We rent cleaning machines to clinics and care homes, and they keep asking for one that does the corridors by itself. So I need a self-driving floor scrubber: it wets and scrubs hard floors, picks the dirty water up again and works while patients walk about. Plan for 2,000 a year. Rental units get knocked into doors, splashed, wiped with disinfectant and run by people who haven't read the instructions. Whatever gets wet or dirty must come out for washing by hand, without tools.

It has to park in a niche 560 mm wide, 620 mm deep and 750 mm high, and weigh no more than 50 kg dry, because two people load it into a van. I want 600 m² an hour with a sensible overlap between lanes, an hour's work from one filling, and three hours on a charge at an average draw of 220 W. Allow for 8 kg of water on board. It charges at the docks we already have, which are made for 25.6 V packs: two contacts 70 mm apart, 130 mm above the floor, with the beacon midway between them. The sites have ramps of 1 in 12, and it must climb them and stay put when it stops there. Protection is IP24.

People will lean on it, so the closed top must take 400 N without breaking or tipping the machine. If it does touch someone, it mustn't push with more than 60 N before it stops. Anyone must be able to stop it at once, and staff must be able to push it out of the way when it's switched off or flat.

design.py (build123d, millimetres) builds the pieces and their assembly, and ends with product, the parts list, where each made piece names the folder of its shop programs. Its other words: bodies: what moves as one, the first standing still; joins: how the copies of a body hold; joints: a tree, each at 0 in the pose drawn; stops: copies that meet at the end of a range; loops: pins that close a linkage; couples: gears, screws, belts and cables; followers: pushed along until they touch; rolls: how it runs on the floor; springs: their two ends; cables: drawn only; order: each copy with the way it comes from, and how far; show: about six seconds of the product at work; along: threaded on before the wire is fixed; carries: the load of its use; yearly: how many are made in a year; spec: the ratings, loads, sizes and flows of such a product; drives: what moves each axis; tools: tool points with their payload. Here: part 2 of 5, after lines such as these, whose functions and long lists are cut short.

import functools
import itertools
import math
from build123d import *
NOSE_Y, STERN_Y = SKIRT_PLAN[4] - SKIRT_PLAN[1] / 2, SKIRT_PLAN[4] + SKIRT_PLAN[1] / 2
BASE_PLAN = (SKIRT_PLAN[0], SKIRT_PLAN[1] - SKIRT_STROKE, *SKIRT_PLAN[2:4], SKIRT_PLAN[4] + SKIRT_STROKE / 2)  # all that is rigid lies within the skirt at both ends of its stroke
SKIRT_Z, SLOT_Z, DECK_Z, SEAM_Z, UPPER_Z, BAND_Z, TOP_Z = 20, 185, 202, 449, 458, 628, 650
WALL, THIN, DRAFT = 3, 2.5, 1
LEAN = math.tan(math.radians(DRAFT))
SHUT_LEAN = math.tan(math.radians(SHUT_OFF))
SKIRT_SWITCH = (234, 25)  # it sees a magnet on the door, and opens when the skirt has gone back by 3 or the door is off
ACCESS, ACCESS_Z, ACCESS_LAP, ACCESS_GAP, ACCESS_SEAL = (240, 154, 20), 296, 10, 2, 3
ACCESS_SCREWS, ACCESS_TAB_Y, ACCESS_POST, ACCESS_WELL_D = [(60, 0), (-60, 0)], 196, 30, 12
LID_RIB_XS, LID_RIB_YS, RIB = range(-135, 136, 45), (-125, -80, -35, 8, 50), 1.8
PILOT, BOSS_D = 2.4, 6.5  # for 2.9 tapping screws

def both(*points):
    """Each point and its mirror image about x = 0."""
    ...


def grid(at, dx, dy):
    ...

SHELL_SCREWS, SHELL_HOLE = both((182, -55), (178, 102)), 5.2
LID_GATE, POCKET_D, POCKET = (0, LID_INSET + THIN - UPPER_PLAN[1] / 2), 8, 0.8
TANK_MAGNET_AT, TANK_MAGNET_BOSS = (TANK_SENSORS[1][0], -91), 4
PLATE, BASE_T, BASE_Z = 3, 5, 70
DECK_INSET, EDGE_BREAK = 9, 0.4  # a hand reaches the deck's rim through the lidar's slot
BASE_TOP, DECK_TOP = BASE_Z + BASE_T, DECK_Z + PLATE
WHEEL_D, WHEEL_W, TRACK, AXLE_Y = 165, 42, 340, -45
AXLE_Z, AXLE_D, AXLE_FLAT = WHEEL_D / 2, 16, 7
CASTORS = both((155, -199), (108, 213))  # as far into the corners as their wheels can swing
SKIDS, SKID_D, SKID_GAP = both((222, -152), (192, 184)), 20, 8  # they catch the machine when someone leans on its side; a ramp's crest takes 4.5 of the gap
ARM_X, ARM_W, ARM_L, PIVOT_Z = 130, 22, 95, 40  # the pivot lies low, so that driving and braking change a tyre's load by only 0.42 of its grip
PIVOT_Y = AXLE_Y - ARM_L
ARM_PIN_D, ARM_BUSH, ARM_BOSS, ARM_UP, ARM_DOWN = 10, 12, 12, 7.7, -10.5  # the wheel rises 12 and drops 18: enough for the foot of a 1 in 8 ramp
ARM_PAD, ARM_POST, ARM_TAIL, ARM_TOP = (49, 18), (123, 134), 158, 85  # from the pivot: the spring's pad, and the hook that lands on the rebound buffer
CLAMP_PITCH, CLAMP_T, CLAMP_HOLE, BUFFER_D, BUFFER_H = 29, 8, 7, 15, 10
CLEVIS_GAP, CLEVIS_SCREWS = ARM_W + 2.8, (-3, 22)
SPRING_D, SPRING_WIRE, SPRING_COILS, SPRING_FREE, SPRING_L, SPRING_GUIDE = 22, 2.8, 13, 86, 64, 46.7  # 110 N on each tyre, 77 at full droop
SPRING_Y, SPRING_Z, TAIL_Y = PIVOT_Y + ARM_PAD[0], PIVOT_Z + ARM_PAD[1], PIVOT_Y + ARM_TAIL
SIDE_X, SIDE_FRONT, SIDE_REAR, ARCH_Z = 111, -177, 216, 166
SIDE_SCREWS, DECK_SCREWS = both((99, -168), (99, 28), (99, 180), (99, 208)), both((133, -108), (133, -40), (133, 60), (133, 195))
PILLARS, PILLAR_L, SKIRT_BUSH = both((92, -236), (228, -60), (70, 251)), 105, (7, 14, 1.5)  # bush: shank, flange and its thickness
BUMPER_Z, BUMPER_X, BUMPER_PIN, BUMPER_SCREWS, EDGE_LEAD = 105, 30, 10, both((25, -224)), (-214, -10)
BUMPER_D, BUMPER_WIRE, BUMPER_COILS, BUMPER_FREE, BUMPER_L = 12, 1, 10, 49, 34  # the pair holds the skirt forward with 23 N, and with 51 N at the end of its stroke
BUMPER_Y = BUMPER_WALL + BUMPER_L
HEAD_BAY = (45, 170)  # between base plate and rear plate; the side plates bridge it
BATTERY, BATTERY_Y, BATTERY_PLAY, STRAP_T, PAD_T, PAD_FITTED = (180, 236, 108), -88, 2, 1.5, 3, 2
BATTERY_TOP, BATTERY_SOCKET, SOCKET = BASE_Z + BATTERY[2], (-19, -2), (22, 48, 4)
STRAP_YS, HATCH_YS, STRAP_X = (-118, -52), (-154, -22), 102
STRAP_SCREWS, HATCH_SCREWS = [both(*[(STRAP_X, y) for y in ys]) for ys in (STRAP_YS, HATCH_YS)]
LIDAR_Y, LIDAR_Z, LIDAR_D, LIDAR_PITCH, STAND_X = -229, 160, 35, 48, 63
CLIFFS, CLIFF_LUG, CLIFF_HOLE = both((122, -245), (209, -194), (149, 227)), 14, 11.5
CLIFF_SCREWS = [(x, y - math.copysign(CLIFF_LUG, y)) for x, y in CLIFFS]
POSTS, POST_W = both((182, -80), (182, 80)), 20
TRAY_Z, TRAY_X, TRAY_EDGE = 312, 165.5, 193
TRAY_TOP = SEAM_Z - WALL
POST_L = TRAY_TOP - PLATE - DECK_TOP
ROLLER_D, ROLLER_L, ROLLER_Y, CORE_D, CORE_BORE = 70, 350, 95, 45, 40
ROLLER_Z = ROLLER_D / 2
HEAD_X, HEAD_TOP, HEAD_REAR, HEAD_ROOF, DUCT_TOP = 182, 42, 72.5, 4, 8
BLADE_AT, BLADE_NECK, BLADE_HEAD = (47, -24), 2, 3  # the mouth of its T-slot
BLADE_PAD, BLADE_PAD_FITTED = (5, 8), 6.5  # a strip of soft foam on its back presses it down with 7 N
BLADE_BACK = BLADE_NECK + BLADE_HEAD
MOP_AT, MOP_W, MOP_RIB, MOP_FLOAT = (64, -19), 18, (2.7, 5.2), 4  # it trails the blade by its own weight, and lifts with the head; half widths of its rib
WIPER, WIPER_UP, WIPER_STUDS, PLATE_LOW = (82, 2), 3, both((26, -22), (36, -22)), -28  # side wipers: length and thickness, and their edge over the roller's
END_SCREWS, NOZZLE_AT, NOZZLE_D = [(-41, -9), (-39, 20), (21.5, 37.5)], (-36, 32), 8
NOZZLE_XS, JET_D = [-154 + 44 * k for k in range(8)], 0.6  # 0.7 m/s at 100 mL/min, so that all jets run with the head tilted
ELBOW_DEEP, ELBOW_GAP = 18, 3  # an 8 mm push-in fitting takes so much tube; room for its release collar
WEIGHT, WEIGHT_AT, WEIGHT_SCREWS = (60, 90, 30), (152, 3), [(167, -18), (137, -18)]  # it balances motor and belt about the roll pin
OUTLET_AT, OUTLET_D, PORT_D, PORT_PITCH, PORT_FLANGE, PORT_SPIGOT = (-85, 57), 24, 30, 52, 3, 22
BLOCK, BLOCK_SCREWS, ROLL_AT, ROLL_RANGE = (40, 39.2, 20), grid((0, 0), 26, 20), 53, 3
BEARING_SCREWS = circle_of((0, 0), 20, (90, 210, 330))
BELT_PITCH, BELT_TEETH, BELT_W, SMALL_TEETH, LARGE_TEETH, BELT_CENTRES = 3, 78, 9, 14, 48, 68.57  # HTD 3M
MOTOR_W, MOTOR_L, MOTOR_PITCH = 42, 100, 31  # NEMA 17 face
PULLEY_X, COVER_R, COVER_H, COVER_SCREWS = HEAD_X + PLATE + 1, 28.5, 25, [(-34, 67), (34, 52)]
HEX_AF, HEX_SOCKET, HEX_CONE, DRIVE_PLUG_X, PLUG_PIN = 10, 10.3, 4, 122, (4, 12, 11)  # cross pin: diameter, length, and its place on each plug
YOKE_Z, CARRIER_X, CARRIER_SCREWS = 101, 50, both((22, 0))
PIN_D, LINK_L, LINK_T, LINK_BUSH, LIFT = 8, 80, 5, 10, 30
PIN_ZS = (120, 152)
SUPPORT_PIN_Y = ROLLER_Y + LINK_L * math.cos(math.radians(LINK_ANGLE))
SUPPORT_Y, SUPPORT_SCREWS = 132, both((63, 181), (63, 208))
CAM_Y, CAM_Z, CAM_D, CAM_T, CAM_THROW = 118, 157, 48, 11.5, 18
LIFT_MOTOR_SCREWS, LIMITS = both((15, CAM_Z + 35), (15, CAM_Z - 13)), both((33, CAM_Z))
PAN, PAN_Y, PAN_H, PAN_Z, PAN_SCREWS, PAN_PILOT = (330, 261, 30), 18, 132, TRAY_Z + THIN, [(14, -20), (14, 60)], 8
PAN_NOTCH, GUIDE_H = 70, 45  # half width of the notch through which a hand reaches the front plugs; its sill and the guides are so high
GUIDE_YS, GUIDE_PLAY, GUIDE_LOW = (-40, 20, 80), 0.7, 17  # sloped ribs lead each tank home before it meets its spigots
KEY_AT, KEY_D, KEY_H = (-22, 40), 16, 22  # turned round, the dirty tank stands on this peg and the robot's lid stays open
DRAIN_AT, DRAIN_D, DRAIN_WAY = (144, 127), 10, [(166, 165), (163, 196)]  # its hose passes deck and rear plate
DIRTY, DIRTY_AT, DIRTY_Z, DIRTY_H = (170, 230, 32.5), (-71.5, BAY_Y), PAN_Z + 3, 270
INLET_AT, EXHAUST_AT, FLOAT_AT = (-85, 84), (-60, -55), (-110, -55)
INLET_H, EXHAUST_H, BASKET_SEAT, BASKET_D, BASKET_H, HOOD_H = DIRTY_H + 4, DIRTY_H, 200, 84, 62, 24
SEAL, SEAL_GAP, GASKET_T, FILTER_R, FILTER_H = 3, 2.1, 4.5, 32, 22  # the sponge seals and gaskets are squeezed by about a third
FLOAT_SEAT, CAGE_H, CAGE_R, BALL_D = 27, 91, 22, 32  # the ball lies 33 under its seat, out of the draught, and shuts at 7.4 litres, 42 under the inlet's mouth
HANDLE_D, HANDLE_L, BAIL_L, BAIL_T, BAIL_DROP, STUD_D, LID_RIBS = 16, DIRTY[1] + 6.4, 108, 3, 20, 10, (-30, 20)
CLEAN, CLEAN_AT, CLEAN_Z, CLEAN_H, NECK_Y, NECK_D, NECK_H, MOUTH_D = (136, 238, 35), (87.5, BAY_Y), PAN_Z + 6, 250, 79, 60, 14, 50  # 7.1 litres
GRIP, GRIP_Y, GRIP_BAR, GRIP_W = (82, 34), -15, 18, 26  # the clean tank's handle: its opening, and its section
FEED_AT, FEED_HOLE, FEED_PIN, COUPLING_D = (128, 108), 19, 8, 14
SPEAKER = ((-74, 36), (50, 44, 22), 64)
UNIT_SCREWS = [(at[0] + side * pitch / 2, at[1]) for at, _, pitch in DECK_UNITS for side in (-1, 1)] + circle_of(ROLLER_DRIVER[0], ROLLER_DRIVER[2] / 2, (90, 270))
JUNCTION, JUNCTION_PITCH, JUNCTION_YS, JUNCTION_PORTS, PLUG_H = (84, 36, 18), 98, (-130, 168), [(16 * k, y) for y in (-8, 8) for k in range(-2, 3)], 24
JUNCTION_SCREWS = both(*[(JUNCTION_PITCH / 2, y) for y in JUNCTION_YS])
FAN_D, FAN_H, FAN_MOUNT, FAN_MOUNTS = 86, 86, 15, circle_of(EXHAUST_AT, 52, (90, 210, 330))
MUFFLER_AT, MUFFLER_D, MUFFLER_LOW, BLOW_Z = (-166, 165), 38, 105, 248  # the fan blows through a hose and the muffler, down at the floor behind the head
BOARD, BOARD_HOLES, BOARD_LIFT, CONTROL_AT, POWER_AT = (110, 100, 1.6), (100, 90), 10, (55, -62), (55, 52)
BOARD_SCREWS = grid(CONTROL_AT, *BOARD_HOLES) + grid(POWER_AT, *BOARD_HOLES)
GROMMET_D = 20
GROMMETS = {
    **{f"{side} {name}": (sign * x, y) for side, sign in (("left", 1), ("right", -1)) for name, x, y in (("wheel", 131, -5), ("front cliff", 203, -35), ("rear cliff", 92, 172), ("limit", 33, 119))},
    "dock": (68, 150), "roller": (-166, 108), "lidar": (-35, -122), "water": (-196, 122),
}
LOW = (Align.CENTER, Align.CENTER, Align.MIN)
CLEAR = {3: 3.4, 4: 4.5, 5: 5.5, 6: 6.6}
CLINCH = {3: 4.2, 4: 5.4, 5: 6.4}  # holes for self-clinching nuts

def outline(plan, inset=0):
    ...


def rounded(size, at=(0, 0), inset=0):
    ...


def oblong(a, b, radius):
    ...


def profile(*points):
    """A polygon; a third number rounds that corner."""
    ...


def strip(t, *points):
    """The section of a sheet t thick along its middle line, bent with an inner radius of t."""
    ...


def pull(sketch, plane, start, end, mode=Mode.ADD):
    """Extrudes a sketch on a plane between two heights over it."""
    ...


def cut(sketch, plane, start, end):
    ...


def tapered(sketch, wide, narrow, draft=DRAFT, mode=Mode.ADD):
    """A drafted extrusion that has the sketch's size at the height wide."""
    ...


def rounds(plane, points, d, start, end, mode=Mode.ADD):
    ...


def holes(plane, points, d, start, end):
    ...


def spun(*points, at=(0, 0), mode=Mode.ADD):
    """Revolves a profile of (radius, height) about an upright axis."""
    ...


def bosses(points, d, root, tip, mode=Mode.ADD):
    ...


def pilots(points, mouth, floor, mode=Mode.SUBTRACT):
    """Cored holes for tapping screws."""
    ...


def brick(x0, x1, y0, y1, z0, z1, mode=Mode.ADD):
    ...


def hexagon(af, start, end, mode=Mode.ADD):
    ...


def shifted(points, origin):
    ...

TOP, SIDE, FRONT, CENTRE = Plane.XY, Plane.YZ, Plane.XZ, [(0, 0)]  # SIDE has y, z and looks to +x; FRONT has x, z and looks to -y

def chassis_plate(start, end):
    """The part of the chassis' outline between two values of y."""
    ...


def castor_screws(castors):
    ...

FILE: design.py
def make_base_plate():
    rear = HEAD_BAY[0]
    inner, outer, wheel = ARM_X - ARM_W / 2 - 3, TRACK / 2 + WHEEL_W / 2 + 5, ARM_X + CLEVIS_GAP / 2 + PLATE + 0.8
    nose, toe, heel = AXLE_Y - WHEEL_D / 2 - 16, SPRING_Y - 18, TAIL_Y - 12
    left = [(wheel, rear, 3), (wheel, heel, 3), (inner, heel, 3), (inner, toe, 3), (wheel, toe, 3), (wheel, nose, 3), (outer, nose, 6), (outer, rear, 6), (outer + 10, rear, 0), (outer + 10, rear + 5, 0)]
    with BuildPart() as plate:
        chassis_plate(NOSE_Y, rear)
        cut(profile(*left, *[(-x, y, r) for x, y, r in left[::-1]]), TOP, 0, BASE_T)  # bays for arms and wheels
        cut(rounded((*BATTERY[:2], 8), (0, BATTERY_Y), -BATTERY_PLAY), TOP, 0, BASE_T)  # the battery goes in from below
        holes(TOP, castor_screws(CASTORS[:2]) + SIDE_SCREWS[:4] + STRAP_SCREWS + HATCH_SCREWS, 5, 0, BASE_T)
        holes(TOP, PILLARS[:4] + both((ARM_X, TAIL_Y), (STAND_X, LIDAR_Y)), 4, 0, BASE_T)
        holes(TOP, both(*[(ARM_X, PIVOT_Y + y) for y in CLEVIS_SCREWS]) + BUMPER_SCREWS + SKIDS[:2], CLEAR[5], 0, BASE_T)
        holes(TOP, CLIFFS[:4] + [EDGE_LEAD], CLIFF_HOLE, 0, BASE_T)
        holes(TOP, CLIFF_SCREWS[:4] + [SKIRT_SWITCH], 3, 0, BASE_T)
    return plate.part


def make_rear_plate():
    with BuildPart() as plate:
        chassis_plate(HEAD_BAY[1], STERN_Y)
        holes(TOP, [MUFFLER_AT, (OUTLET_AT[0], ROLLER_Y + OUTLET_AT[1])], 44, 0, BASE_T)
        holes(TOP, castor_screws(CASTORS[2:]) + SIDE_SCREWS[4:] + SUPPORT_SCREWS, 5, 0, BASE_T)
        holes(TOP, PILLARS[4:], 4, 0, BASE_T)
        holes(TOP, CLIFFS[4:], CLIFF_HOLE, 0, BASE_T)
        holes(TOP, CLIFF_SCREWS[4:], 3, 0, BASE_T)
        holes(TOP, DRAIN_WAY[1:], DRAIN_D + 4, 0, BASE_T)
        holes(TOP, SKIDS[2:], CLEAR[5], 0, BASE_T)
    return plate.part


def make_skid():
    radius, low = SKID_D / 2, SKID_GAP - BASE_Z  # it hangs under the plate, with its origin on the face that it is screwed to
    with BuildPart() as skid:
        spun((0, low), (radius - 4, low), (radius, low + 4), (radius, 0), (0, 0))
        holes(TOP, CENTRE, 5, -16, 0)
    return skid.part


def make_bumper_bracket():
    t, z = PLATE, BUMPER_Z - BASE_TOP  # its origin lies under the face that the springs sit on
    with BuildPart() as bracket:
        pull(strip(t, (26, t / 2), (t / 2, t / 2), (t / 2, z + 14)), SIDE, -BUMPER_X - 10, BUMPER_X + 10)
        holes(TOP, shifted(BUMPER_SCREWS, (0, BUMPER_Y)), 5, 0, t)
        holes(FRONT, both((BUMPER_X, z)), 4, -t, 0)
    return bracket.part


def make_bumper_spring():
    with BuildPart() as spring:
        rounds(TOP, CENTRE, BUMPER_D, 0, BUMPER_L)
        holes(TOP, CENTRE, BUMPER_D - 2 * BUMPER_WIRE, 0, BUMPER_L)
    return spring.part


def make_left_side_plate():
    high, t, bend = DECK_Z - BASE_TOP, PLATE, 2 * PLATE + 1  # its origin lies under the inside of the web
    arch, front, rear = ARCH_Z - BASE_TOP, HEAD_BAY[0] - 1, HEAD_BAY[1] + 3
    with BuildPart() as plate:
        pull(strip(t, (-18.5, t / 2), (t / 2, t / 2), (t / 2, high - t / 2), (35, high - t / 2)), FRONT, -SIDE_REAR, -SIDE_FRONT)
        cut(profile((front, -1), (rear, -1), (rear, arch, 15), (front, arch, 15)), SIDE, -30, 30)  # the head rises into this arch
        cut(profile((HATCH_YS[0] - 4, -1), (12, -1), (12, bend), (HATCH_YS[0] - 4, bend)), SIDE, -30, 30)  # room for the straps and the screws of the hatch
        cut(profile((SIDE_FRONT - 1, 45), (-116, high - 14), (-116, high + 1), (SIDE_FRONT - 1, high + 1)), SIDE, -30, 40)
        cut(profile((SIDE_REAR + 1, 45), (SIDE_REAR - 8, high - 14), (SIDE_REAR - 8, high + 1), (SIDE_REAR + 1, high + 1)), SIDE, -30, 40)
        cut(rounded((100, 44, 12), (AXLE_Y - 5, 70)), SIDE, -1, t)
        cut(rounded((26, 2 * bend + 2, 2), (GROMMETS["left wheel"][1], high)), SIDE, -1, 40)  # the motor's lead rises here, well inside the wheel
        holes(TOP, shifted(SIDE_SCREWS[::2], (SIDE_X, 0)), CLEAR[5], 0, t)
        holes(TOP, shifted(DECK_SCREWS[::2], (SIDE_X, 0)), CLINCH[5], high - t, high)
        holes(TOP, [(ARM_X - SIDE_X, SPRING_Y)], CLEAR[5], high - t, high)
    return plate.part


def make_right_side_plate():
    with BuildPart() as plate:
        add(make_left_side_plate())
        mirror(about=Plane.YZ, mode=Mode.REPLACE)
    return plate.part


def make_arm_clevis():
    x, z, t = (CLEVIS_GAP + PLATE) / 2, BASE_Z - PIVOT_Z, PLATE  # it hangs under the base plate, with its origin on the pivot
    with BuildPart() as clevis:
        pull(strip(t, (-x, -11), (-x, z - t / 2), (x, z - t / 2), (x, -11)), FRONT, -30, 13)
        pull(profile((-13, z), (-13, -11, 8), (12, -11, 8), (30, 10), (30, z)), SIDE, -20, 20, Mode.INTERSECT)
        holes(SIDE, CENTRE, ARM_PIN_D, -20, 20)
        holes(TOP, [(0, y) for y in CLEVIS_SCREWS], CLINCH[5], z - t, z)
    return clevis.part


ARM_SEAT = AXLE_Z - PIVOT_Z + AXLE_FLAT - 0.5  # the clamp bears on the shaft's flat before it meets this face


def make_wheel_arm():
    half, (pad_y, pad_z), (post_front, post_rear), droop = ARM_W / 2, ARM_PAD, ARM_POST, math.radians(ARM_DOWN)
    hook = lambda y: (BASE_TOP + BUFFER_H - PIVOT_Z - y * math.sin(droop)) / math.cos(droop)  # at full droop it lies flat on its buffer
    with BuildPart() as arm:
        pull(profile((-ARM_BOSS, -ARM_BOSS, 10), (40, -8, 20), (post_rear, 30, 8), (post_rear, hook(post_rear), 6), (ARM_TAIL, hook(ARM_TAIL), 2), (ARM_TAIL, ARM_TOP, 3), (post_front, ARM_TOP, 8), (post_front, ARM_SEAT, 6),
                     (ARM_L - 24, ARM_SEAT, 3), (ARM_L - 24, pad_z, 6), (pad_y - 14, pad_z, 20), (-ARM_BOSS, ARM_BOSS, 10)), SIDE, -half, half)
        cut(oblong((ARM_L, AXLE_Z - PIVOT_Z), (ARM_L, ARM_SEAT + 10), AXLE_D / 2), SIDE, -half, half)  # seat of the motor shaft
        holes(SIDE, CENTRE, ARM_BUSH, -half, half)
        holes(TOP, [(0, ARM_L + side * CLAMP_PITCH / 2) for side in (-1, 1)], 6, ARM_SEAT - 16, ARM_SEAT)
        holes(TOP, [(0, pad_y)], 4, pad_z - 9, pad_z)
    return arm.part


def make_axle_clamp():
    with BuildPart() as clamp:
        pull(rounded((ARM_W - 2, CLAMP_PITCH + 17, 4)), TOP, 0, CLAMP_T)
        holes(TOP, [(0, side * CLAMP_PITCH / 2) for side in (-1, 1)], CLEAR[6], 0, CLAMP_T)
        holes(TOP, CENTRE, CLAMP_HOLE, 0, CLAMP_T)  # the motor's lead leaves the shaft here
    return clamp.part


def make_wheel_spring():
    with BuildPart() as spring:
        rounds(TOP, CENTRE, SPRING_D, 0, SPRING_L)
        holes(TOP, CENTRE, SPRING_D - 2 * SPRING_WIRE, 0, SPRING_L)
    return spring.part


SEAT_H = DECK_Z - PLATE - SPRING_Z - SPRING_L
SEAT_PROFILE = [(4.5, -SPRING_GUIDE), (5.5, 1 - SPRING_GUIDE), (7.8, 0), (12, 0), (12, SEAT_H - 0.5), (11.5, SEAT_H)]


def make_spring_seat():
    with BuildPart() as seat:
        spun((0, -SPRING_GUIDE), *SEAT_PROFILE, (0, SEAT_H))
        holes(TOP, CENTRE, 5, SEAT_H - 16, SEAT_H)
    return seat.part


# A clip pin: diameter, length between the clips, and the groove of its DIN 6799 clip with the clip's outside and thickness
ARM_PIN = (ARM_PIN_D - 0.05, CLEVIS_GAP + 2 * PLATE + 0.2, 8, 16, 1)
LIFT_PIN = (PIN_D - 0.05, 2 * (CARRIER_X + 1.2 + LINK_T), 7, 14, 0.9)
ROLL_PIN = (PIN_D - 0.05, BLOCK[1] + 1 + 2 * PLATE, 7, 14, 0.9)
PIN_END = 2.6


def clip_pin(d, grip, groove, outside, clip):
    half = [(d / 2, grip / 2), (groove / 2, grip / 2), (groove / 2, grip / 2 + clip + 0.05), (d / 2, grip / 2 + clip + 0.05), (d / 2, grip / 2 + PIN_END - 0.4), (d / 2 - 0.4, grip / 2 + PIN_END), (0, grip / 2 + PIN_END)]
    with BuildPart() as pin:
        spun(*[(r, -z) for r, z in half[::-1]], *half)
    return pin.part


def make_arm_pin():
    return clip_pin(*ARM_PIN)


def make_lift_pin():
    return clip_pin(*LIFT_PIN)


def make_roll_pin():
    return clip_pin(*ROLL_PIN)


def make_battery_hatch():
    with BuildPart() as hatch:
        pull(rounded((*BATTERY[:2], 8), inset=-BATTERY_PLAY - 3), TOP, 0, PLATE)
        for y in HATCH_YS:
            pull(rounded((2 * STRAP_X + 16, 18, 4), (0, y - BATTERY_Y)), TOP, 0, PLATE)
        holes(TOP, shifted(HATCH_SCREWS, (0, BATTERY_Y)), CLEAR[5], 0, PLATE)
    return hatch.part


def hat(t, half, high, foot):
    return strip(t, (-foot, t / 2), (-half, t / 2), (-half, high - t / 2), (half, high - t / 2), (half, t / 2), (foot, t / 2))


STRAP_UNDER = BATTERY_TOP + PAD_FITTED - BASE_TOP


def make_battery_strap():
    with BuildPart() as strap:
        pull(hat(STRAP_T, BATTERY[0] / 2 + BATTERY_PLAY, STRAP_UNDER + STRAP_T, STRAP_X + 8), FRONT, -12, 12)
        holes(TOP, both((STRAP_X, 0)), CLEAR[5], 0, STRAP_T)
    return strap.part


def make_battery_pad():
    with BuildPart() as pad:
        pull(rounded((BATTERY[0] - 20, 22, 3)), TOP, 0, PAD_T)
    return pad.part


def make_lidar_stand():
    t, high = 2, LIDAR_Z - BASE_TOP
    with BuildPart() as stand:
        pull(hat(t, STAND_X - 12, high, STAND_X + 9), FRONT, -19, 19)
        holes(TOP, both((STAND_X, 0)), CLEAR[4], 0, t)
        holes(TOP, both((LIDAR_PITCH / 2, 0)), CLINCH[3], high - t, high)
    return stand.part


def make_deck(broken=True):
    with BuildPart() as deck:
        pull(outline(BASE_PLAN, DECK_INSET), TOP, 0, PLATE)
        if broken:
            chamfer(deck.edges().filter_by(Axis.Z, reverse=True), EDGE_BREAK)
        cut(oblong((INLET_AT[0], 104), (INLET_AT[0], 130), 24), TOP, 0, PLATE)  # suction hose
        cut(rounded((52, 46, 6), (0, SUPPORT_Y + 19)), TOP, 0, PLATE)  # lift motor
        cut(rounded(SOCKET, BATTERY_SOCKET, -1), TOP, 0, PLATE)  # the socket floats by this play
        holes(TOP, [MUFFLER_AT], MUFFLER_D + 0.4, 0, PLATE)
        holes(TOP, DRAIN_WAY[:1], DRAIN_D + 6, 0, PLATE)
        holes(TOP, GROMMETS.values(), GROMMET_D, 0, PLATE)
        holes(TOP, DECK_SCREWS, CLEAR[5], 0, PLATE)
        holes(TOP, POSTS, CLEAR[6], 0, PLATE)
        holes(TOP, both((ARM_X, SPRING_Y)), 12, 0, PLATE)  # heads of the spring seats' screws
        holes(TOP, [SPEAKER[0]], 36, 0, PLATE)
        holes(TOP, UNIT_SCREWS + FAN_MOUNTS, CLINCH[4], 0, PLATE)
        holes(TOP, BOARD_SCREWS, 3, 0, PLATE)
    return deck.part


def make_post():
    with BuildPart() as post:
        Box(POST_W, POST_W, POST_L, align=LOW)
        holes(TOP, CENTRE, 6, 0, 16)
        holes(TOP, CENTRE, 6, POST_L - 16, POST_L)
    return post.part


def make_tank_tray():
    t, x, high = PLATE, TRAY_X + PLATE / 2, TRAY_TOP - TRAY_Z  # its origin lies on the floor that the pan stands on
    with BuildPart() as tray:
        pull(strip(t, (-TRAY_EDGE, high - t / 2), (-x, high - t / 2), (-x, -t / 2), (x, -t / 2), (x, high - t / 2), (TRAY_EDGE, high - t / 2)), FRONT, -140, 95)
        cut(profile((126, high + 1), (126, high - 14), (141, 40), (141, high + 1)), SIDE, -200, 200)
        for side in (1, -1):
            cut(profile((side * (TRAY_EDGE + 1), 94), (side * (TRAY_EDGE + 1), 127), (side * (TRAY_EDGE - 16), 127)), TOP, high - t, high)
        cut(rounded((130, 60, 15), (0, 64)), SIDE, -200, 200)
        for y in JUNCTION_YS:
            pull(rounded((JUNCTION_PITCH + 46, abs(y) + 40, 3), (0, y / 2)), TOP, -t, 0)
            cut(rounded((76, 14, 5), (0, y)), TOP, -t, 0)
        for tab, _ in ACCESS_SCREWS:  # for the posts of the rear cover
            pull(strip(t, (JUNCTION_YS[1], -t / 2), (ACCESS_TAB_Y - t / 2, -t / 2), (ACCESS_TAB_Y - t / 2, ACCESS_Z - TRAY_Z - 9)), SIDE, tab - 9, tab + 9)
            holes(FRONT, [(tab, ACCESS_Z - TRAY_Z)], CLINCH[4], -ACCESS_TAB_Y, t - ACCESS_TAB_Y)
        holes(TOP, [INLET_AT, EXHAUST_AT], PORT_D + 1.5, -t, 0)
        holes(TOP, [FEED_AT, DRAIN_AT], DRAIN_D + 2, -t, 0)
        holes(TOP, PAN_SCREWS, CLEAR[3], -t, 0)
        holes(TOP, JUNCTION_SCREWS, CLINCH[4], -t, 0)
        holes(TOP, POSTS, CLEAR[6], high - t, high)
        holes(TOP, SHELL_SCREWS, CLINCH[4], high - t, high)
    return tray.part


def make_board():
    with BuildPart() as board:
        pull(rounded((*BOARD[:2], 3)), TOP, 0, BOARD[2])
        holes(TOP, grid((0, 0), *BOARD_HOLES), 3.2, 0, BOARD[2])
    return board.part


def make_control_board():
    return make_board()


def make_power_board():
    return make_board()


# ---------------------------------------------------------------- cleaning head
def t_slot(at, neck, head, roof):
    """From front to rear; neck and head are half widths."""
    half = [(neck, 0), (neck, BLADE_NECK), (head, BLADE_NECK), (head, roof)]
    return [(at[0] + du, at[1] + dw) for du, dw in [*[(-du, dw) for du, dw in half], *half[::-1]]]


def head_section():
    """The extruded section: the roller's tunnel, whose scraper lip bites 1.5 into the pile, and under the lip a throat 10 wide into the duct. The roller throws water and solids
    up through it, and the air carries them to the outlet. The duct's floor holds blade and mop."""
    roof, duct, (blade, foot), (mop, mouth) = HEAD_TOP - HEAD_ROOF, DUCT_TOP - HEAD_ROOF, BLADE_AT, MOP_AT
    front = [(-44, HEAD_TOP, 3), (-44, -3), (-45.5, -5), (-45.5, -13.5, 2), (-36.5, -13.5, 2), (-36.5, -4.5, 2), (-41, -4.5, 1), (-41, 15.5, 1), (-34.5, 15.5, 2), (-34.5, 24.5, 2), (-41, 24.5, 1), (-41, roof, 1)]
    lip = [(13, roof), (29, 27), (38, 9), (33.1, duct + 1.5), (33.3, duct)]
    floor = [(HEAD_REAR - 3, duct, 0.5), (HEAD_REAR - 3, -7, 2), (58, -8), (blade - 4.5, -11, 2), (blade - 4.5, foot)]
    slots = [*t_slot(BLADE_AT, 1.6, 2.8, BLADE_BACK + BLADE_PAD_FITTED), (blade + 4.5, foot), (blade + 4.5, -11.5, 1), (mop - 8, -10.5, 1), (mop - 8, mouth),
             *t_slot(MOP_AT, MOP_RIB[0] + 0.3, MOP_RIB[1] + 0.3, BLADE_BACK + MOP_FLOAT)]
    return profile(*front, *lip, *floor, *slots, (HEAD_REAR, mouth, 1), (HEAD_REAR, DUCT_TOP, 1), (41.3, DUCT_TOP), (31.4, 29), (26, 32.7), (26, HEAD_TOP, 2))


PORT_SCREWS = [(OUTLET_AT[0] + side * PORT_PITCH / 2, OUTLET_AT[1]) for side in (-1, 1)]


def make_head_housing():
    roof = HEAD_TOP - HEAD_ROOF
    with BuildPart() as housing:
        pull(head_section(), SIDE, -HEAD_X, HEAD_X)
        holes(SIDE, END_SCREWS, 4, -HEAD_X, 10 - HEAD_X)
        holes(SIDE, END_SCREWS, 4, HEAD_X - 10, HEAD_X)
        holes(TOP, BLOCK_SCREWS, 4, roof - 1, HEAD_TOP)
        holes(TOP, WEIGHT_SCREWS, CLEAR[5], roof, HEAD_TOP)
        holes(TOP, [OUTLET_AT], OUTLET_D, DUCT_TOP - HEAD_ROOF, DUCT_TOP)
        holes(TOP, PORT_SCREWS, 4, DUCT_TOP - HEAD_ROOF, DUCT_TOP)
    return housing.part


def make_counterweight():
    with BuildPart() as weight:
        Box(*WEIGHT, align=LOW)
        holes(TOP, shifted(WEIGHT_SCREWS, WEIGHT_AT), 5, 0, 12)
    return weight.part


BLADE_X = HEAD_X - 0.3  # the end plates keep blade and mop in their slots


def blade_section():
    """A head, a stem and a lip that trails at 45 degrees."""
    low = -ROLLER_Z - BLADE_AT[1]
    return profile((-1.4, low + 5.4), (4, low), (5.2, low + 1.2), (1.4, low + 5.8), (1.4, BLADE_NECK), (2.6, BLADE_NECK), (2.6, BLADE_BACK), (-2.6, BLADE_BACK), (-2.6, BLADE_NECK), (-1.4, BLADE_NECK))


def make_squeegee_blade():
    with BuildPart() as blade:
        pull(blade_section(), SIDE, -BLADE_X, BLADE_X)
    return blade.part


def make_blade_pad():
    with BuildPart() as pad:
        pull(rounded((2 * BLADE_X, BLADE_PAD[0], 1)), TOP, 0, BLADE_PAD[1])
    return pad.part


def make_side_wiper():
    """It screens the end of the roller, and keeps its spray in."""
    (length, t), top = WIPER, WIPER_STUDS[0][1] + 4.5
    half = [(length / 2, WIPER_UP - ROLLER_Z, 2), (length / 2, top, 1), (22, top, 1), (14, PLATE_LOW + 2, 3)]
    with BuildPart() as wiper:
        pull(profile(*half, *[(-u, w, r) for u, w, r in half[::-1]]), TOP, -t, 0)
        for at in WIPER_STUDS:
            spun((0, 0), (2, 0), (2, PLATE), (2.6, PLATE), (1.5, PLATE + 2), (0, PLATE + 2), at=at)
    return wiper.part


def end_plate_holes():
    holes(SIDE, END_SCREWS, CLEAR[4], 0, PLATE)
    holes(SIDE, [NOZZLE_AT], NOZZLE_D + 0.2, 0, PLATE)
    holes(SIDE, WIPER_STUDS, 4, 0, PLATE)


END_PLATE = [(-47, HEAD_TOP), (-47, PLATE_LOW, 6), (HEAD_REAR, PLATE_LOW, 4), (HEAD_REAR, DUCT_TOP + 2, 2)]


def make_drive_plate():
    with BuildPart() as plate:
        pull(profile(*END_PLATE, (42, HEAD_TOP, 3), (42, BELT_CENTRES + 30, 25), (-42, BELT_CENTRES + 30, 20)), SIDE, 0, PLATE)
        end_plate_holes()
        holes(SIDE, CENTRE, 22, 0, PLATE)
        holes(SIDE, BEARING_SCREWS, CLEAR[4], 0, PLATE)
        holes(SIDE, COVER_SCREWS, CLINCH[4], 0, PLATE)
        cut(oblong((0, BELT_CENTRES - 3.5), (0, BELT_CENTRES + 1), 11.2), SIDE, 0, PLATE)  # the motor slides down to free the belt, and up to tighten it
        for u, w in grid((0, BELT_CENTRES), MOTOR_PITCH, MOTOR_PITCH):
            cut(oblong((u, w - 3.5), (u, w + 1), CLEAR[3] / 2), SIDE, 0, PLATE)
    return plate.part


def make_idle_plate():
    with BuildPart() as plate:
        pull(profile((-47, HEAD_TOP + 2, 4), *END_PLATE[1:], (32, HEAD_TOP + 2, 6)), SIDE, 0, PLATE)
        end_plate_holes()
        holes(SIDE, CENTRE, CLEAR[4], 0, PLATE)
    return plate.part


# Turned pieces: (radius, height) of the outside and of the bore
HUB_OUTSIDE = [(15.5, -26), (16, -25.5), (16, -5), (25, -5), (25, 0)]
HUB_BORE = [(13.4, 0), (12.995, -0.4), (12.995, -16), (12, -16), (12, -25), (12.3, -26)]  # for two bearings 6000 and a seal 14 x 24 x 7, DIN 3760
SPINDLE = [(2.5, -56), (6, -51), (6, -30), (7, -27.25), (7, -16), (5.005, -16), (5.005, 0), (4.985, 1), (4.985, 23.5), (4.5, 24)]  # a point finds the socket; a 20 degree cone opens the seal's lip
SPINDLE_HEX, SPINDLE_FLAT = 22, (4.5, 4)  # the roller has 1 of end float on the hexagon; the flat's distance from the axis, and its start
STUB = [(8, 0), (8, 3), (5.5, 3), (5.5, 5), (3.985, 5), (3.985, 12.5), (3.5, 13)]  # it slides out of its bearing by hand
PLUG_R = CORE_BORE / 2 + 0.04
DRIVE_PLUG = [(PLUG_R - 1, 0), (PLUG_R, 1), (PLUG_R, 27), (PLUG_R - 1, 28)]
SOCKET_CONE = [(HEX_SOCKET / 2 + HEX_CONE, DRIVE_PLUG[-1][1]), (HEX_SOCKET / 2, DRIVE_PLUG[-1][1] - HEX_CONE)]
IDLE_PLUG = [(CORE_D / 2, -2), (CORE_D / 2, 0), (PLUG_R, 0), (PLUG_R, 15), (PLUG_R - 1, 16)]
IDLE_BORE = [(9, 9), (9, 5), (10.95, 5), (10.95, -1.6), (11.4, -2)]  # for a bearing 608


def make_bearing_hub():
    with BuildPart() as hub:
        spun(*HUB_OUTSIDE, *HUB_BORE)
        holes(TOP, BEARING_SCREWS, 4, HUB_OUTSIDE[2][1], 0)
    return hub.part


def make_spindle():
    start = SPINDLE[0][1]
    with BuildPart() as spindle:
        spun((0, start), *SPINDLE, (0, SPINDLE[-1][1]))
        for turn in range(0, 360, 60):
            cut(Rot(0, 0, turn) * profile((-5, HEX_AF / 2), (5, HEX_AF / 2), (5, 8), (-5, 8)), TOP, start, start + SPINDLE_HEX)
        brick(SPINDLE_FLAT[0], 6, -6, 6, SPINDLE_FLAT[1], SPINDLE[-1][1], Mode.SUBTRACT)  # for the pulley's set screw
    return spindle.part


def make_stub_axle():
    with BuildPart() as stub:
        spun((0, 0), *STUB, (0, STUB[-1][1]))
        holes(TOP, CENTRE, 4, 0, STUB[-1][1])
    return stub.part


PLUG_XS = (DRIVE_PLUG_X, -ROLLER_L / 2)  # toward the drive end


def plug_pin_holes(*plugs):
    d, length, place = PLUG_PIN
    holes(SIDE, [(0, z + place) for z in plugs], d, CORE_D / 2 - length - 0.5, CORE_D / 2)


def make_roller_core():
    with BuildPart() as core:
        rounds(TOP, CENTRE, CORE_D, -ROLLER_L / 2, ROLLER_L / 2)
        holes(TOP, CENTRE, CORE_BORE, -ROLLER_L / 2, ROLLER_L / 2)
        plug_pin_holes(*PLUG_XS)
    return core.part


def make_drive_plug():
    with BuildPart() as plug:
        spun((0, 0), *DRIVE_PLUG, (0, DRIVE_PLUG[-1][1]))
        hexagon(HEX_SOCKET, 0, DRIVE_PLUG[-1][1], Mode.SUBTRACT)
        spun((0, SOCKET_CONE[0][1]), *SOCKET_CONE, (0, SOCKET_CONE[1][1]), mode=Mode.SUBTRACT)
        plug_pin_holes(0)
    return plug.part


def make_idle_plug():
    with BuildPart() as plug:
        spun(*IDLE_PLUG, (0, IDLE_PLUG[-1][1]), (0, IDLE_BORE[0][1]), *IDLE_BORE)
        plug_pin_holes(0)
    return plug.part


NOZZLE_ENDS = (-HEAD_X - PLATE - ELBOW_GAP - ELBOW_DEEP, HEAD_X + PLATE)


def make_nozzle_bar():
    with BuildPart() as bar:
        rounds(SIDE, CENTRE, NOZZLE_D, *NOZZLE_ENDS)
        holes(SIDE, CENTRE, NOZZLE_D - 2, *NOZZLE_ENDS)
        holes(TOP, [(x, 0) for x in NOZZLE_XS], JET_D, -NOZZLE_D, 0)
    return bar.part


def make_belt_cover():
    wall, ends, screws = 2, ((0, 0), (0, BELT_CENTRES)), [(-u, w) for u, w in COVER_SCREWS]
    with BuildPart() as cover:
        tapered(oblong(*ends, COVER_R), 0, COVER_H)
        fillet(cover.edges().group_by(Axis.Z)[-1], 3)
        for u, w in screws:
            pull(oblong((u, w), (u / 2, w), 6), TOP, 0, THIN)
        tapered(oblong(*ends, COVER_R - wall), 0, COVER_H - wall, mode=Mode.SUBTRACT)
        holes(TOP, screws, CLEAR[4], 0, THIN)
    return cover.part


def make_suction_port():
    radius, top = PORT_D / 2, PORT_FLANGE + PORT_SPIGOT
    with BuildPart() as port:
        pull(rounded((PORT_PITCH + 14, PORT_D + 1, 10)), TOP, 0, PORT_FLANGE)
        spun((0, PORT_FLANGE), (radius + 0.2, PORT_FLANGE), (radius - 0.2, top), (0, top))
        spun((0, 0), (radius - 2.6, 0), (radius - 2.2, top), (0, top), mode=Mode.SUBTRACT)
        holes(TOP, both((PORT_PITCH / 2, 0)), CLEAR[4], 0, PORT_FLANGE)
    return port.part


def make_roll_block():
    with BuildPart() as block:
        Box(*BLOCK, align=LOW)
        holes(FRONT, [(0, ROLL_AT - HEAD_TOP)], PIN_D, -BLOCK[1], BLOCK[1])
        holes(TOP, BLOCK_SCREWS, CLEAR[4], 0, BLOCK[2])
    return block.part


def make_roll_yoke():
    t, y, pin = PLATE, BLOCK[1] / 2 + 0.4 + PLATE / 2, ROLLER_Z + ROLL_AT - YOKE_Z
    low = ROLLER_Z + HEAD_TOP + 2 - YOKE_Z
    half = 2 / math.tan(math.radians(ROLL_RANGE))  # the corners of its lugs are the roll stops
    with BuildPart() as yoke:
        pull(strip(t, (-y, low), (-y, t / 2), (y, t / 2), (y, low)), SIDE, -round(half), round(half))
        holes(FRONT, [(0, pin)], PIN_D, -30, 30)
        holes(TOP, CARRIER_SCREWS, CLINCH[4], 0, t)
    return yoke.part


def make_head_carrier():
    t, x = PLATE, CARRIER_X - PLATE / 2
    pins = [(0, z - YOKE_Z - PLATE) for z in PIN_ZS]
    top = pins[1][1] + 10
    with BuildPart() as carrier:
        pull(strip(t, (-x, top), (-x, t / 2), (x, t / 2), (x, top)), FRONT, -14, 14)
        pull(profile((-14, 0), (14, 0), (14, top, 10), (-14, top, 10)), SIDE, -CARRIER_X, CARRIER_X, Mode.INTERSECT)
        holes(SIDE, pins, PIN_D, -CARRIER_X, CARRIER_X)
        holes(TOP, CARRIER_SCREWS, CLEAR[4], 0, t)
    return carrier.part


def make_lift_link():
    ends = [(0, 0), (LINK_L, 0)]
    with BuildPart() as link:
        pull(oblong(*ends, 10), TOP, 0, LINK_T)
        holes(TOP, ends, LINK_BUSH, 0, LINK_T)
    return link.part

def make_lift_support():
    t, x, top, bend = PLATE, CARRIER_X - PLATE / 2, DECK_Z - 2 - BASE_TOP, 2 * PLATE  # its origin lies under the front of the web
    low, leg, rear = 124 - BASE_TOP, HEAD_BAY[1] + 3 - SUPPORT_Y, 216 - SUPPORT_Y
    with BuildPart() as support:
        pull(strip(t, (-x, rear), (-x, t / 2), (x, t / 2), (x, rear)), TOP, low, top)
        for side in (-1, 1):
            pull(strip(t, (side * 73, t / 2), (side * x, t / 2), (side * x, low)), FRONT, -rear, -leg)
        cut(profile((50, top + 1), (rear + 1, 80), (rear + 1, top + 1)), SIDE, -CARRIER_X, CARRIER_X)
        holes(SIDE, [(SUPPORT_PIN_Y - SUPPORT_Y, z + LIFT / 2 - BASE_TOP) for z in PIN_ZS], PIN_D, -CARRIER_X, CARRIER_X)
        holes(FRONT, [(0, CAM_Z - BASE_TOP)], 14, -t, 0)
        holes(FRONT, shifted(LIFT_MOTOR_SCREWS, (0, BASE_TOP)), CLEAR[4], -t, 0)
        holes(FRONT, shifted(LIMITS, (0, BASE_TOP)), 3, -t, 0)
        holes(TOP, shifted(SUPPORT_SCREWS, (0, SUPPORT_Y)), CLEAR[5], 0, bend)
    return support.part


CAM = [(CAM_D / 2 - 0.5, 0), (CAM_D / 2, 0.5), (CAM_D / 2, CAM_T - 0.5), (CAM_D / 2 - 0.5, CAM_T)]


def make_lift_cam():
    with BuildPart() as cam:
        spun((4, 0), *CAM, (4, CAM_T))
        holes(TOP, [(0, -CAM_THROW)], 6, 0, CAM_T)  # crank pin
        holes(FRONT, [(0, CAM_T / 2)], 4, -CAM_D, 0)  # set screw, on the shaft's flat
        holes(SIDE, [(0, CAM_T / 2)], 6.1, CAM_D / 2 - 3.5, CAM_D)  # magnet for the limit switches
    return cam.part


# ---------------------------------------------------------------- tanks
INLET, EXHAUST, FLOAT, KEY, TANK_MAGNET = shifted([INLET_AT, EXHAUST_AT, FLOAT_AT, KEY_AT, TANK_MAGNET_AT], DIRTY_AT)
FEED, = shifted([FEED_AT], CLEAN_AT)
PIPE_FOOT, PIPE_HEAD = 16.5, 14  # bore radii of the standpipes
STUD_Z, STUD_END = DIRTY_H - BAIL_DROP, HANDLE_L / 2 + BAIL_T + 0.3


@functools.cache
def pan_room():
    with BuildPart() as room:
        tapered(rounded(PAN, (0, PAN_Y), THIN), PAN_H, THIN)
        fillet(room.edges().group_by(Axis.Z)[0], 2)
    return room.part


def guide(plane, near, far, both_sides=False):
    """A rib on the pan's floor: steep beside the tank, then sloping away from it."""
    lean, top = math.copysign(GUIDE_LOW * LEAN, far - near), (near + far) / 2 if both_sides else far
    back = [(top + 0.6, GUIDE_H - 2), (far - lean, GUIDE_LOW), (far, 2)] if both_sides else [(far, 2)]
    across, tip = Plane(plane.origin, x_dir=-plane.z_dir, z_dir=plane.x_dir), RIB / 2 - GUIDE_H * math.tan(math.radians(0.55))
    with BuildPart() as rib:
        extrude(plane * profile((near, 2), (near + lean, GUIDE_LOW), (top - 0.6 * both_sides, GUIDE_H - 2), *back), amount=RIB, both=True)
        extrude(across * profile((-RIB / 2, 0), (RIB / 2, 0), (tip, GUIDE_H), (-tip, GUIDE_H)), amount=max(PAN), both=True, mode=Mode.INTERSECT)
    add(rib.part)


# Spigots in the pan's floor: outside and bore, from the bottom up
AIR_SPIGOT = [(PORT_D / 2 - 0.2, -PLATE - 3 - PORT_SPIGOT), (PORT_D / 2 + 0.2, 0), (PORT_D / 2, THIN), (PORT_D / 2 - 0.1, THIN + 5), (PORT_D / 2 - 1.6, THIN + 12)], (PORT_D / 2 - 2.2, PORT_D / 2 - 2.7)
FEED_SPIGOT = [(FEED_PIN / 2 - 0.1, -16), (FEED_PIN / 2 + 0.1, 0), (FEED_PIN / 2 + 0.1, THIN), (FEED_PIN / 2 - 0.05, THIN + 11), (FEED_PIN / 2 - 1.2, THIN + 14)], (2.3, 1.9)
DRAIN_SPIGOT = [(DRAIN_D / 2 - 0.1, -20), (DRAIN_D / 2 + 0.1, 0), (DRAIN_D / 2 + 0.1, THIN)], (3.5, 3.2)
SPIGOTS = [(INLET_AT, AIR_SPIGOT), (EXHAUST_AT, AIR_SPIGOT), (FEED_AT, FEED_SPIGOT), (DRAIN_AT, DRAIN_SPIGOT)]


def spigot_bore(at, outside, bore, mode):
    low, high = outside[0][1], outside[-1][1]
    spun((0, low), (bore[0], low), (bore[1], high), (0, high), at=at, mode=mode)


def key_cone(at, floor, play, mode):
    radius, top = KEY_D / 2 + play, floor + KEY_H + play
    spun((0, floor + min(0, play * 2)), (radius, floor + min(0, play * 2)), (radius - 3, top, 1), (0, top), at=at, mode=mode)


def pan_notch(mode):
    mouth = PAN_NOTCH + (PAN_H + 1 - GUIDE_H) * SHUT_LEAN
    pull(profile((-mouth, PAN_H + 1), (-PAN_NOTCH, GUIDE_H, 10), (PAN_NOTCH, GUIDE_H, 10), (mouth, PAN_H + 1)), FRONT, 0, PAN[1], mode)


def make_drip_pan():
    dirty = [size / 2 - DIRTY_H * LEAN + GUIDE_PLAY for size in DIRTY[:2]]
    clean = [size / 2 + GUIDE_PLAY for size in CLEAN[:2]]
    walls = [size / 2 - THIN - (PAN_H - GUIDE_H) * LEAN + 0.3 for size in PAN[:2]]  # the guides end within them
    ends = (PAN_Y - walls[1], PAN_Y + walls[1])
    with BuildPart() as pan:
        tapered(rounded(PAN, (0, PAN_Y)), PAN_H, 0)
        fillet(pan.edges().group_by(Axis.Z)[0], 2 + THIN)
        add(pan_room(), mode=Mode.SUBTRACT)
        pan_notch(Mode.SUBTRACT)
        for y in GUIDE_YS:
            guide(FRONT.offset(-y), DIRTY_AT[0] - dirty[0], -walls[0])
            guide(FRONT.offset(-y), CLEAN_AT[0] + clean[0], walls[0])
            guide(FRONT.offset(-y), DIRTY_AT[0] + dirty[0], CLEAN_AT[0] - clean[0], True)
            tapered(rounded((CLEAN[0] - 30, RIB, 0.8), (CLEAN_AT[0], y)), THIN, CLEAN_Z - TRAY_Z)  # the clean tank stands on these
        for (x, y), (_, half) in ((DIRTY_AT, dirty), (CLEAN_AT, clean)):
            for aside in (-30, 25):
                for side, end in zip((-1, 1), ends):
                    guide(SIDE.offset(x + aside), y + side * half, end)
        for at, (outside, bore) in SPIGOTS:
            spun((0, outside[0][1]), *outside, (0, outside[-1][1]), at=at)
            spigot_bore(at, outside, bore, Mode.SUBTRACT)
        holes(TOP, [DIRTY_AT], POCKET_D, THIN - POCKET, THIN)  # for the stub of the dirty tank's sprue
        key_cone(KEY_AT, THIN, 0, Mode.ADD)
        key_cone(KEY_AT, THIN, -2, Mode.SUBTRACT)
        bosses(PAN_SCREWS, BOSS_D, THIN, PAN_PILOT + 2)
        pilots(PAN_SCREWS, 0, PAN_PILOT)
    return pan.part


def stud_pilots():
    for side in (1, -1):
        plane = Plane((0, 0, STUD_Z), z_dir=(0, side, 0))
        with Locations(plane.offset(STUD_END)):
            Cone(PILOT / 2 + 0.05, PILOT / 2 - 0.02, 7, rotation=(180, 0, 0), align=LOW, mode=Mode.SUBTRACT)


def make_dirty_tank():
    with BuildPart() as tank:
        tapered(rounded(DIRTY), DIRTY_H, 0)
        fillet(tank.edges().group_by(Axis.Z)[0], 7)
        for side in (1, -1):
            with Locations(Plane((0, side * (STUD_END - 8), STUD_Z), z_dir=(0, side, 0))):
                Cone(STUD_D / 2 + 0.1, STUD_D / 2, 8, align=LOW)  # the bail turns on these
        add(dirty_room(), mode=Mode.SUBTRACT)
        stud_pilots()
        tapered(rounded(DIRTY, inset=12.5), 0, -3)  # standing rim
        tapered(rounded(DIRTY, inset=14.5), -3, 0, mode=Mode.SUBTRACT)
        bosses(CENTRE, 4, 0, -3)  # stub of the sprue
        spun((0, 0), (PIPE_FOOT + THIN, 0), (PIPE_HEAD + 2, EXHAUST_H), (0, EXHAUST_H), at=EXHAUST)
        spun((0, 0), (PIPE_FOOT + 3.3, 0), (17.9, BASKET_SEAT), (16.6, BASKET_SEAT), (PIPE_HEAD + 1.9, INLET_H), (0, INLET_H), at=INLET)  # the basket sits on its step
        key_cone(KEY, 0, 1.5 + THIN, Mode.ADD)
        tank_pins(Mode.SUBTRACT)
    return tank.part


def tank_pins(mode):
    """The bores of the standpipes, and the pocket for the key."""
    for at, high in ((INLET, INLET_H), (EXHAUST, EXHAUST_H)):
        spun((0, 0), (PIPE_FOOT + 1, 0), (PIPE_FOOT, 1), (PIPE_HEAD, high), (0, high), at=at, mode=mode)
    key_cone(KEY, 0, 1.5, mode)


def make_tank_handle():
    with BuildPart() as handle:
        rounds(TOP, CENTRE, HANDLE_D, -HANDLE_L / 2, HANDLE_L / 2)
        holes(TOP, CENTRE, 5, -HANDLE_L / 2, 17 - HANDLE_L / 2)
        holes(TOP, CENTRE, 5, HANDLE_L / 2 - 17, HANDLE_L / 2)
    return handle.part


LID_SKIRT, LID_LUG, BAIL_CAM = 6, (5, 4), 3


def make_handle_arm():
    """As the bail rises, the curved slot takes a lug of the tank's lid. Its outer wall is a cam: it opens 1.5 over the lug of a lid that only lies on its seal, and draws it down."""
    near = BAIL_DROP - LID_SKIRT - 0.4
    far = math.hypot(BAIL_DROP - LID_SKIRT + LID_LUG[1], LID_LUG[0] / 2 + BAIL_CAM) + 0.2
    with BuildPart() as arm:
        pull(profile((-11, -12, 10), (32, -12, 20), (BAIL_L + 8, -8, 7), (BAIL_L + 8, 8, 7), (32, 12, 20), (-11, 12, 10)), TOP, 0, BAIL_T)
        with BuildSketch(mode=Mode.PRIVATE) as slot:
            with Locations((0, BAIL_CAM)):
                Circle(far)
            Circle(near, mode=Mode.SUBTRACT)
            add(profile((0, -LID_LUG[0] / 2), (30, -LID_LUG[0] / 2), (30, 30), (0, 30)), mode=Mode.INTERSECT)
        cut(slot.sketch, TOP, 0, BAIL_T)
        holes(TOP, CENTRE, STUD_D + 0.4, 0, BAIL_T)
        holes(TOP, [(BAIL_L, 0)], CLEAR[5], 0, BAIL_T)
    return arm.part


@functools.cache
def dirty_room():
    with BuildPart() as room:
        tapered(rounded(DIRTY, inset=WALL), DIRTY_H, WALL)
        fillet(room.edges().group_by(Axis.Z)[0], 7 - WALL)
    return room.part


def make_solids_basket():
    radius, wall = BASKET_D / 2, 2
    with BuildPart() as basket:
        spun((16.8, 0), (radius - 2, 0, 4), (radius, BASKET_H), (radius - wall, BASKET_H), (radius - 2 - wall, wall, 2), (19, wall), (18.6, 30), (17.1, 30))
        for turn in range(0, 360, 15):
            cut(Rot(0, 0, turn) * oblong((23, 0), (33.5, 0), 1), TOP, 0, wall)
    return basket.part


HOOD = [(33, SEAL_GAP), (32.6, HOOD_H, 6), (0, HOOD_H), (0, SEAL_GAP)]  # over the inlet's mouth


def make_tank_lid():
    under, top = SEAL_GAP, SEAL_GAP + WALL  # its origin lies on the tank's rim
    with BuildPart() as lid:
        tapered(rounded(DIRTY, inset=-2.6), -LID_SKIRT, top)
        tapered(rounded((LID_LUG[0], HANDLE_L + 2 * BAIL_T, 0.5)), -LID_SKIRT, LID_LUG[1] - LID_SKIRT)
        tapered(rounded(DIRTY, inset=-0.5), -LID_SKIRT, under, mode=Mode.SUBTRACT)
        tapered(rounded(DIRTY, inset=WALL + 0.3), under, -LID_SKIRT)
        tapered(rounded(DIRTY, inset=WALL + 2.3), -LID_SKIRT, under, mode=Mode.SUBTRACT)
        for y in LID_RIBS:
            tapered(rounded((DIRTY[0] - 9, 2.2, 1), (0, y)), under, -13)  # against the suction
        tapered(oblong(FLOAT, EXHAUST, FILTER_R), top, top + FILTER_H)  # filter chamber
        tapered(oblong(FLOAT, EXHAUST, FILTER_R - THIN), top + FILTER_H, top, mode=Mode.SUBTRACT)
        spun((0, under), (33, under), (33.5, -24), (35.3, -24), (35.8, under), (35.3, HOOD_H + THIN, 6 + THIN), (0, HOOD_H + THIN), at=INLET)  # turns the spray down into the basket
        spun(*HOOD, at=INLET, mode=Mode.SUBTRACT)
        spun((CAGE_R - 2.4, under), (CAGE_R - 2.2, -6), (CAGE_R - 0.28, -6), (CAGE_R, under), at=FLOAT)  # collar for the cage
        spun((0, top), (PIPE_HEAD + 0.05, top), (PIPE_HEAD - 0.05, top + 5), (0, top + 5), at=EXHAUST)  # spigot for the filter
        holes(TOP, [EXHAUST], 2 * PIPE_HEAD - 4.6, top, top + 5)
        bosses([TANK_MAGNET], 9.5, top, top + TANK_MAGNET_BOSS)
        holes(TOP, [TANK_MAGNET], 5.9, top + TANK_MAGNET_BOSS - 3, top + TANK_MAGNET_BOSS)  # tight on a magnet 6 x 3
        for at, radius, low in ((EXHAUST, PIPE_HEAD - 0.3, -12), (FLOAT, 14.2, -FLOAT_SEAT)):  # spigot into the standpipe, seat of the ball
            spun((0, under), (radius + 0.1, under), (radius + 0.1 + low * LEAN, low), (0, low), at=at)
            spun((0, top), (radius - 2.5, top), (radius - 2.15, low), (0, low), at=at, mode=Mode.SUBTRACT)
    return lid.part


def make_filter_cap():
    with BuildPart() as cap:
        pull(oblong(FLOAT, EXHAUST, FILTER_R + 2), TOP, 0, THIN)
        pull(rounded((60, 30, 10), (EXHAUST[0] + FILTER_R - 4, EXHAUST[1])), TOP, 0, THIN)  # tab to lift it by
        tapered(oblong(FLOAT, EXHAUST, FILTER_R - THIN - 1.5), 0, -6)  # its seal fills the gap
        tapered(oblong(FLOAT, EXHAUST, FILTER_R - THIN - 3.5), -6, 0, mode=Mode.SUBTRACT)
    return cap.part


CAGE_FLOOR = CAGE_R - 0.3 - (CAGE_H - 10) * SHUT_LEAN  # the steel that opens the windows shuts on this cone
CAGE_ROOM = [(0, -CAGE_H + 2), (CAGE_FLOOR, -CAGE_H + 2, 1), (CAGE_R - 0.3, -8), (CAGE_R - 0.03, 0), (0, 0)]


def make_float_cage():
    with BuildPart() as cage:
        spun((0, -CAGE_H), (CAGE_FLOOR + 1.9, -CAGE_H, 3), (CAGE_R + 1.7, -8), (CAGE_R + 2, 0), (0, 0))
        spun(*CAGE_ROOM, mode=Mode.SUBTRACT)
        for turn in range(0, 360, 90):
            tapered(Rot(0, 0, turn) * rounded((20, 16, 2), (22, 0)), -CAGE_H, -12, mode=Mode.SUBTRACT)
    return cage.part


@functools.cache
def clean_body(wall=0):
    top, radius, (length, high) = CLEAN_H - wall, NECK_D / 2 - wall, GRIP
    with BuildPart(mode=Mode.PRIVATE) as handle:
        pull(rounded((length + 2 * GRIP_BAR, 2 * (high + GRIP_BAR), 10 + GRIP_BAR), (GRIP_Y, CLEAN_H), wall), SIDE, wall - GRIP_W / 2, GRIP_W / 2 - wall)
        cut(rounded((length, 2 * high, 10), (GRIP_Y, CLEAN_H), -wall), SIDE, -GRIP_W, GRIP_W)
        fillet(handle.edges().filter_by(Axis.X, reverse=True), 7 - wall)
        split(bisect_by=TOP.offset(top - 1), keep=Keep.TOP)
    with BuildPart() as body:
        pull(rounded(CLEAN, inset=wall), TOP, wall, top)
        fillet(body.edges().group_by(Axis.Z)[0], 12 - wall)
        fillet(body.edges().group_by(Axis.Z)[-1], 8 - wall)
        add(handle.part)
        spun((0, top - 1), (radius, top - 1), (radius, top + NECK_H, 4.5 - wall), (0, top + NECK_H), at=(0, NECK_Y))
        deck = max(body.faces().filter_by(Plane.XY).filter_by_position(Axis.Z, top - 0.1, top + 0.1), key=lambda face: face.area)
        fillet([edge for wire in deck.inner_wires() for edge in wire.edges()], 1.5 + wall)
    return body.part


def make_clean_tank():
    with BuildPart() as tank:
        add(clean_body())
        add(clean_body(WALL), mode=Mode.SUBTRACT)
        holes(TOP, [(0, NECK_Y)], MOUTH_D, CLEAN_H, CLEAN_H + NECK_H)
        holes(TOP, [FEED], FEED_HOLE, 0, WALL)
    return tank.part


def make_tank_cap():
    radius = MOUTH_D / 2
    with BuildPart() as cap:
        spun((0, 0), (radius - 3, 0), (radius - 2.7, -12), (radius - 0.8, -12), (radius + 0.8, -4.5), (radius + 0.3, -WALL - 0.3), (radius + 0.3, 0), (radius + 7, 0), (radius + 7, THIN, 1), (0, THIN))
        tapered(rounded((40, 2.4, 1)), THIN, THIN + 10)  # grip
        holes(TOP, [(0, 12)], 2, 0, THIN)  # vent
    return cap.part


def flat_ring(inside, outside, high):
    with BuildPart() as ring:
        rounds(TOP, CENTRE, outside, 0, high)
        holes(TOP, CENTRE, inside, 0, high)
    return ring.part


def make_port_gasket():
    return flat_ring(PORT_D - 0.6, PORT_D + 14, GASKET_T)  # soft sponge, tight on the pan's spigot


# ---------------------------------------------------------------- bought parts
SCANNER_PITCH = 36


@functools.cache
def make_screw(d, length):
    """ISO 7380."""
    head, high = {3: (5.7, 1.65), 4: (7.6, 2.2), 5: (9.5, 2.75), 6: (10.5, 3.3)}[d]
    with BuildPart() as screw:
        spun((0, -length), (0.39 * d, -length), (d / 2, 0.12 * d - length), (d / 2, 0), (head / 2, 0), (head / 2, 0.15 * high), (0.45 * head, 0.4 * high), (0.41 * d, high), (0, high))
        hexagon({3: 2, 4: 2.5, 5: 3, 6: 4}[d], 0.4 * high, high, Mode.SUBTRACT)
    return screw.part


@functools.cache
def make_tapping_screw(length):
    with BuildPart() as screw:
        spun((0, -length), (0.3, -length), (1.45, 2.3 - length), (1.45, 0), (2.75, 0), (2.75, 1.4), (1.8, 2.4), (0, 2.4))
        brick(-1.4, 1.4, -0.3, 0.3, 1.2, 2.4, Mode.SUBTRACT)
        brick(-0.3, 0.3, -1.4, 1.4, 1.2, 2.4, Mode.SUBTRACT)
    return screw.part


def make_thumb_screw(length):
    with BuildPart() as screw:
        spun((0, -length), (2, -length), (2, 0), (4, 0), (4, 6), (8, 6), (8, 9.5, 0.5), (0, 9.5))
    return screw.part


def make_set_screw():
    with BuildPart() as screw:
        spun((0, -16), (1.55, -16), (2, -15.5), (2, 0), (0, 0))
        hexagon(2, -2, 0, Mode.SUBTRACT)
    return screw.part
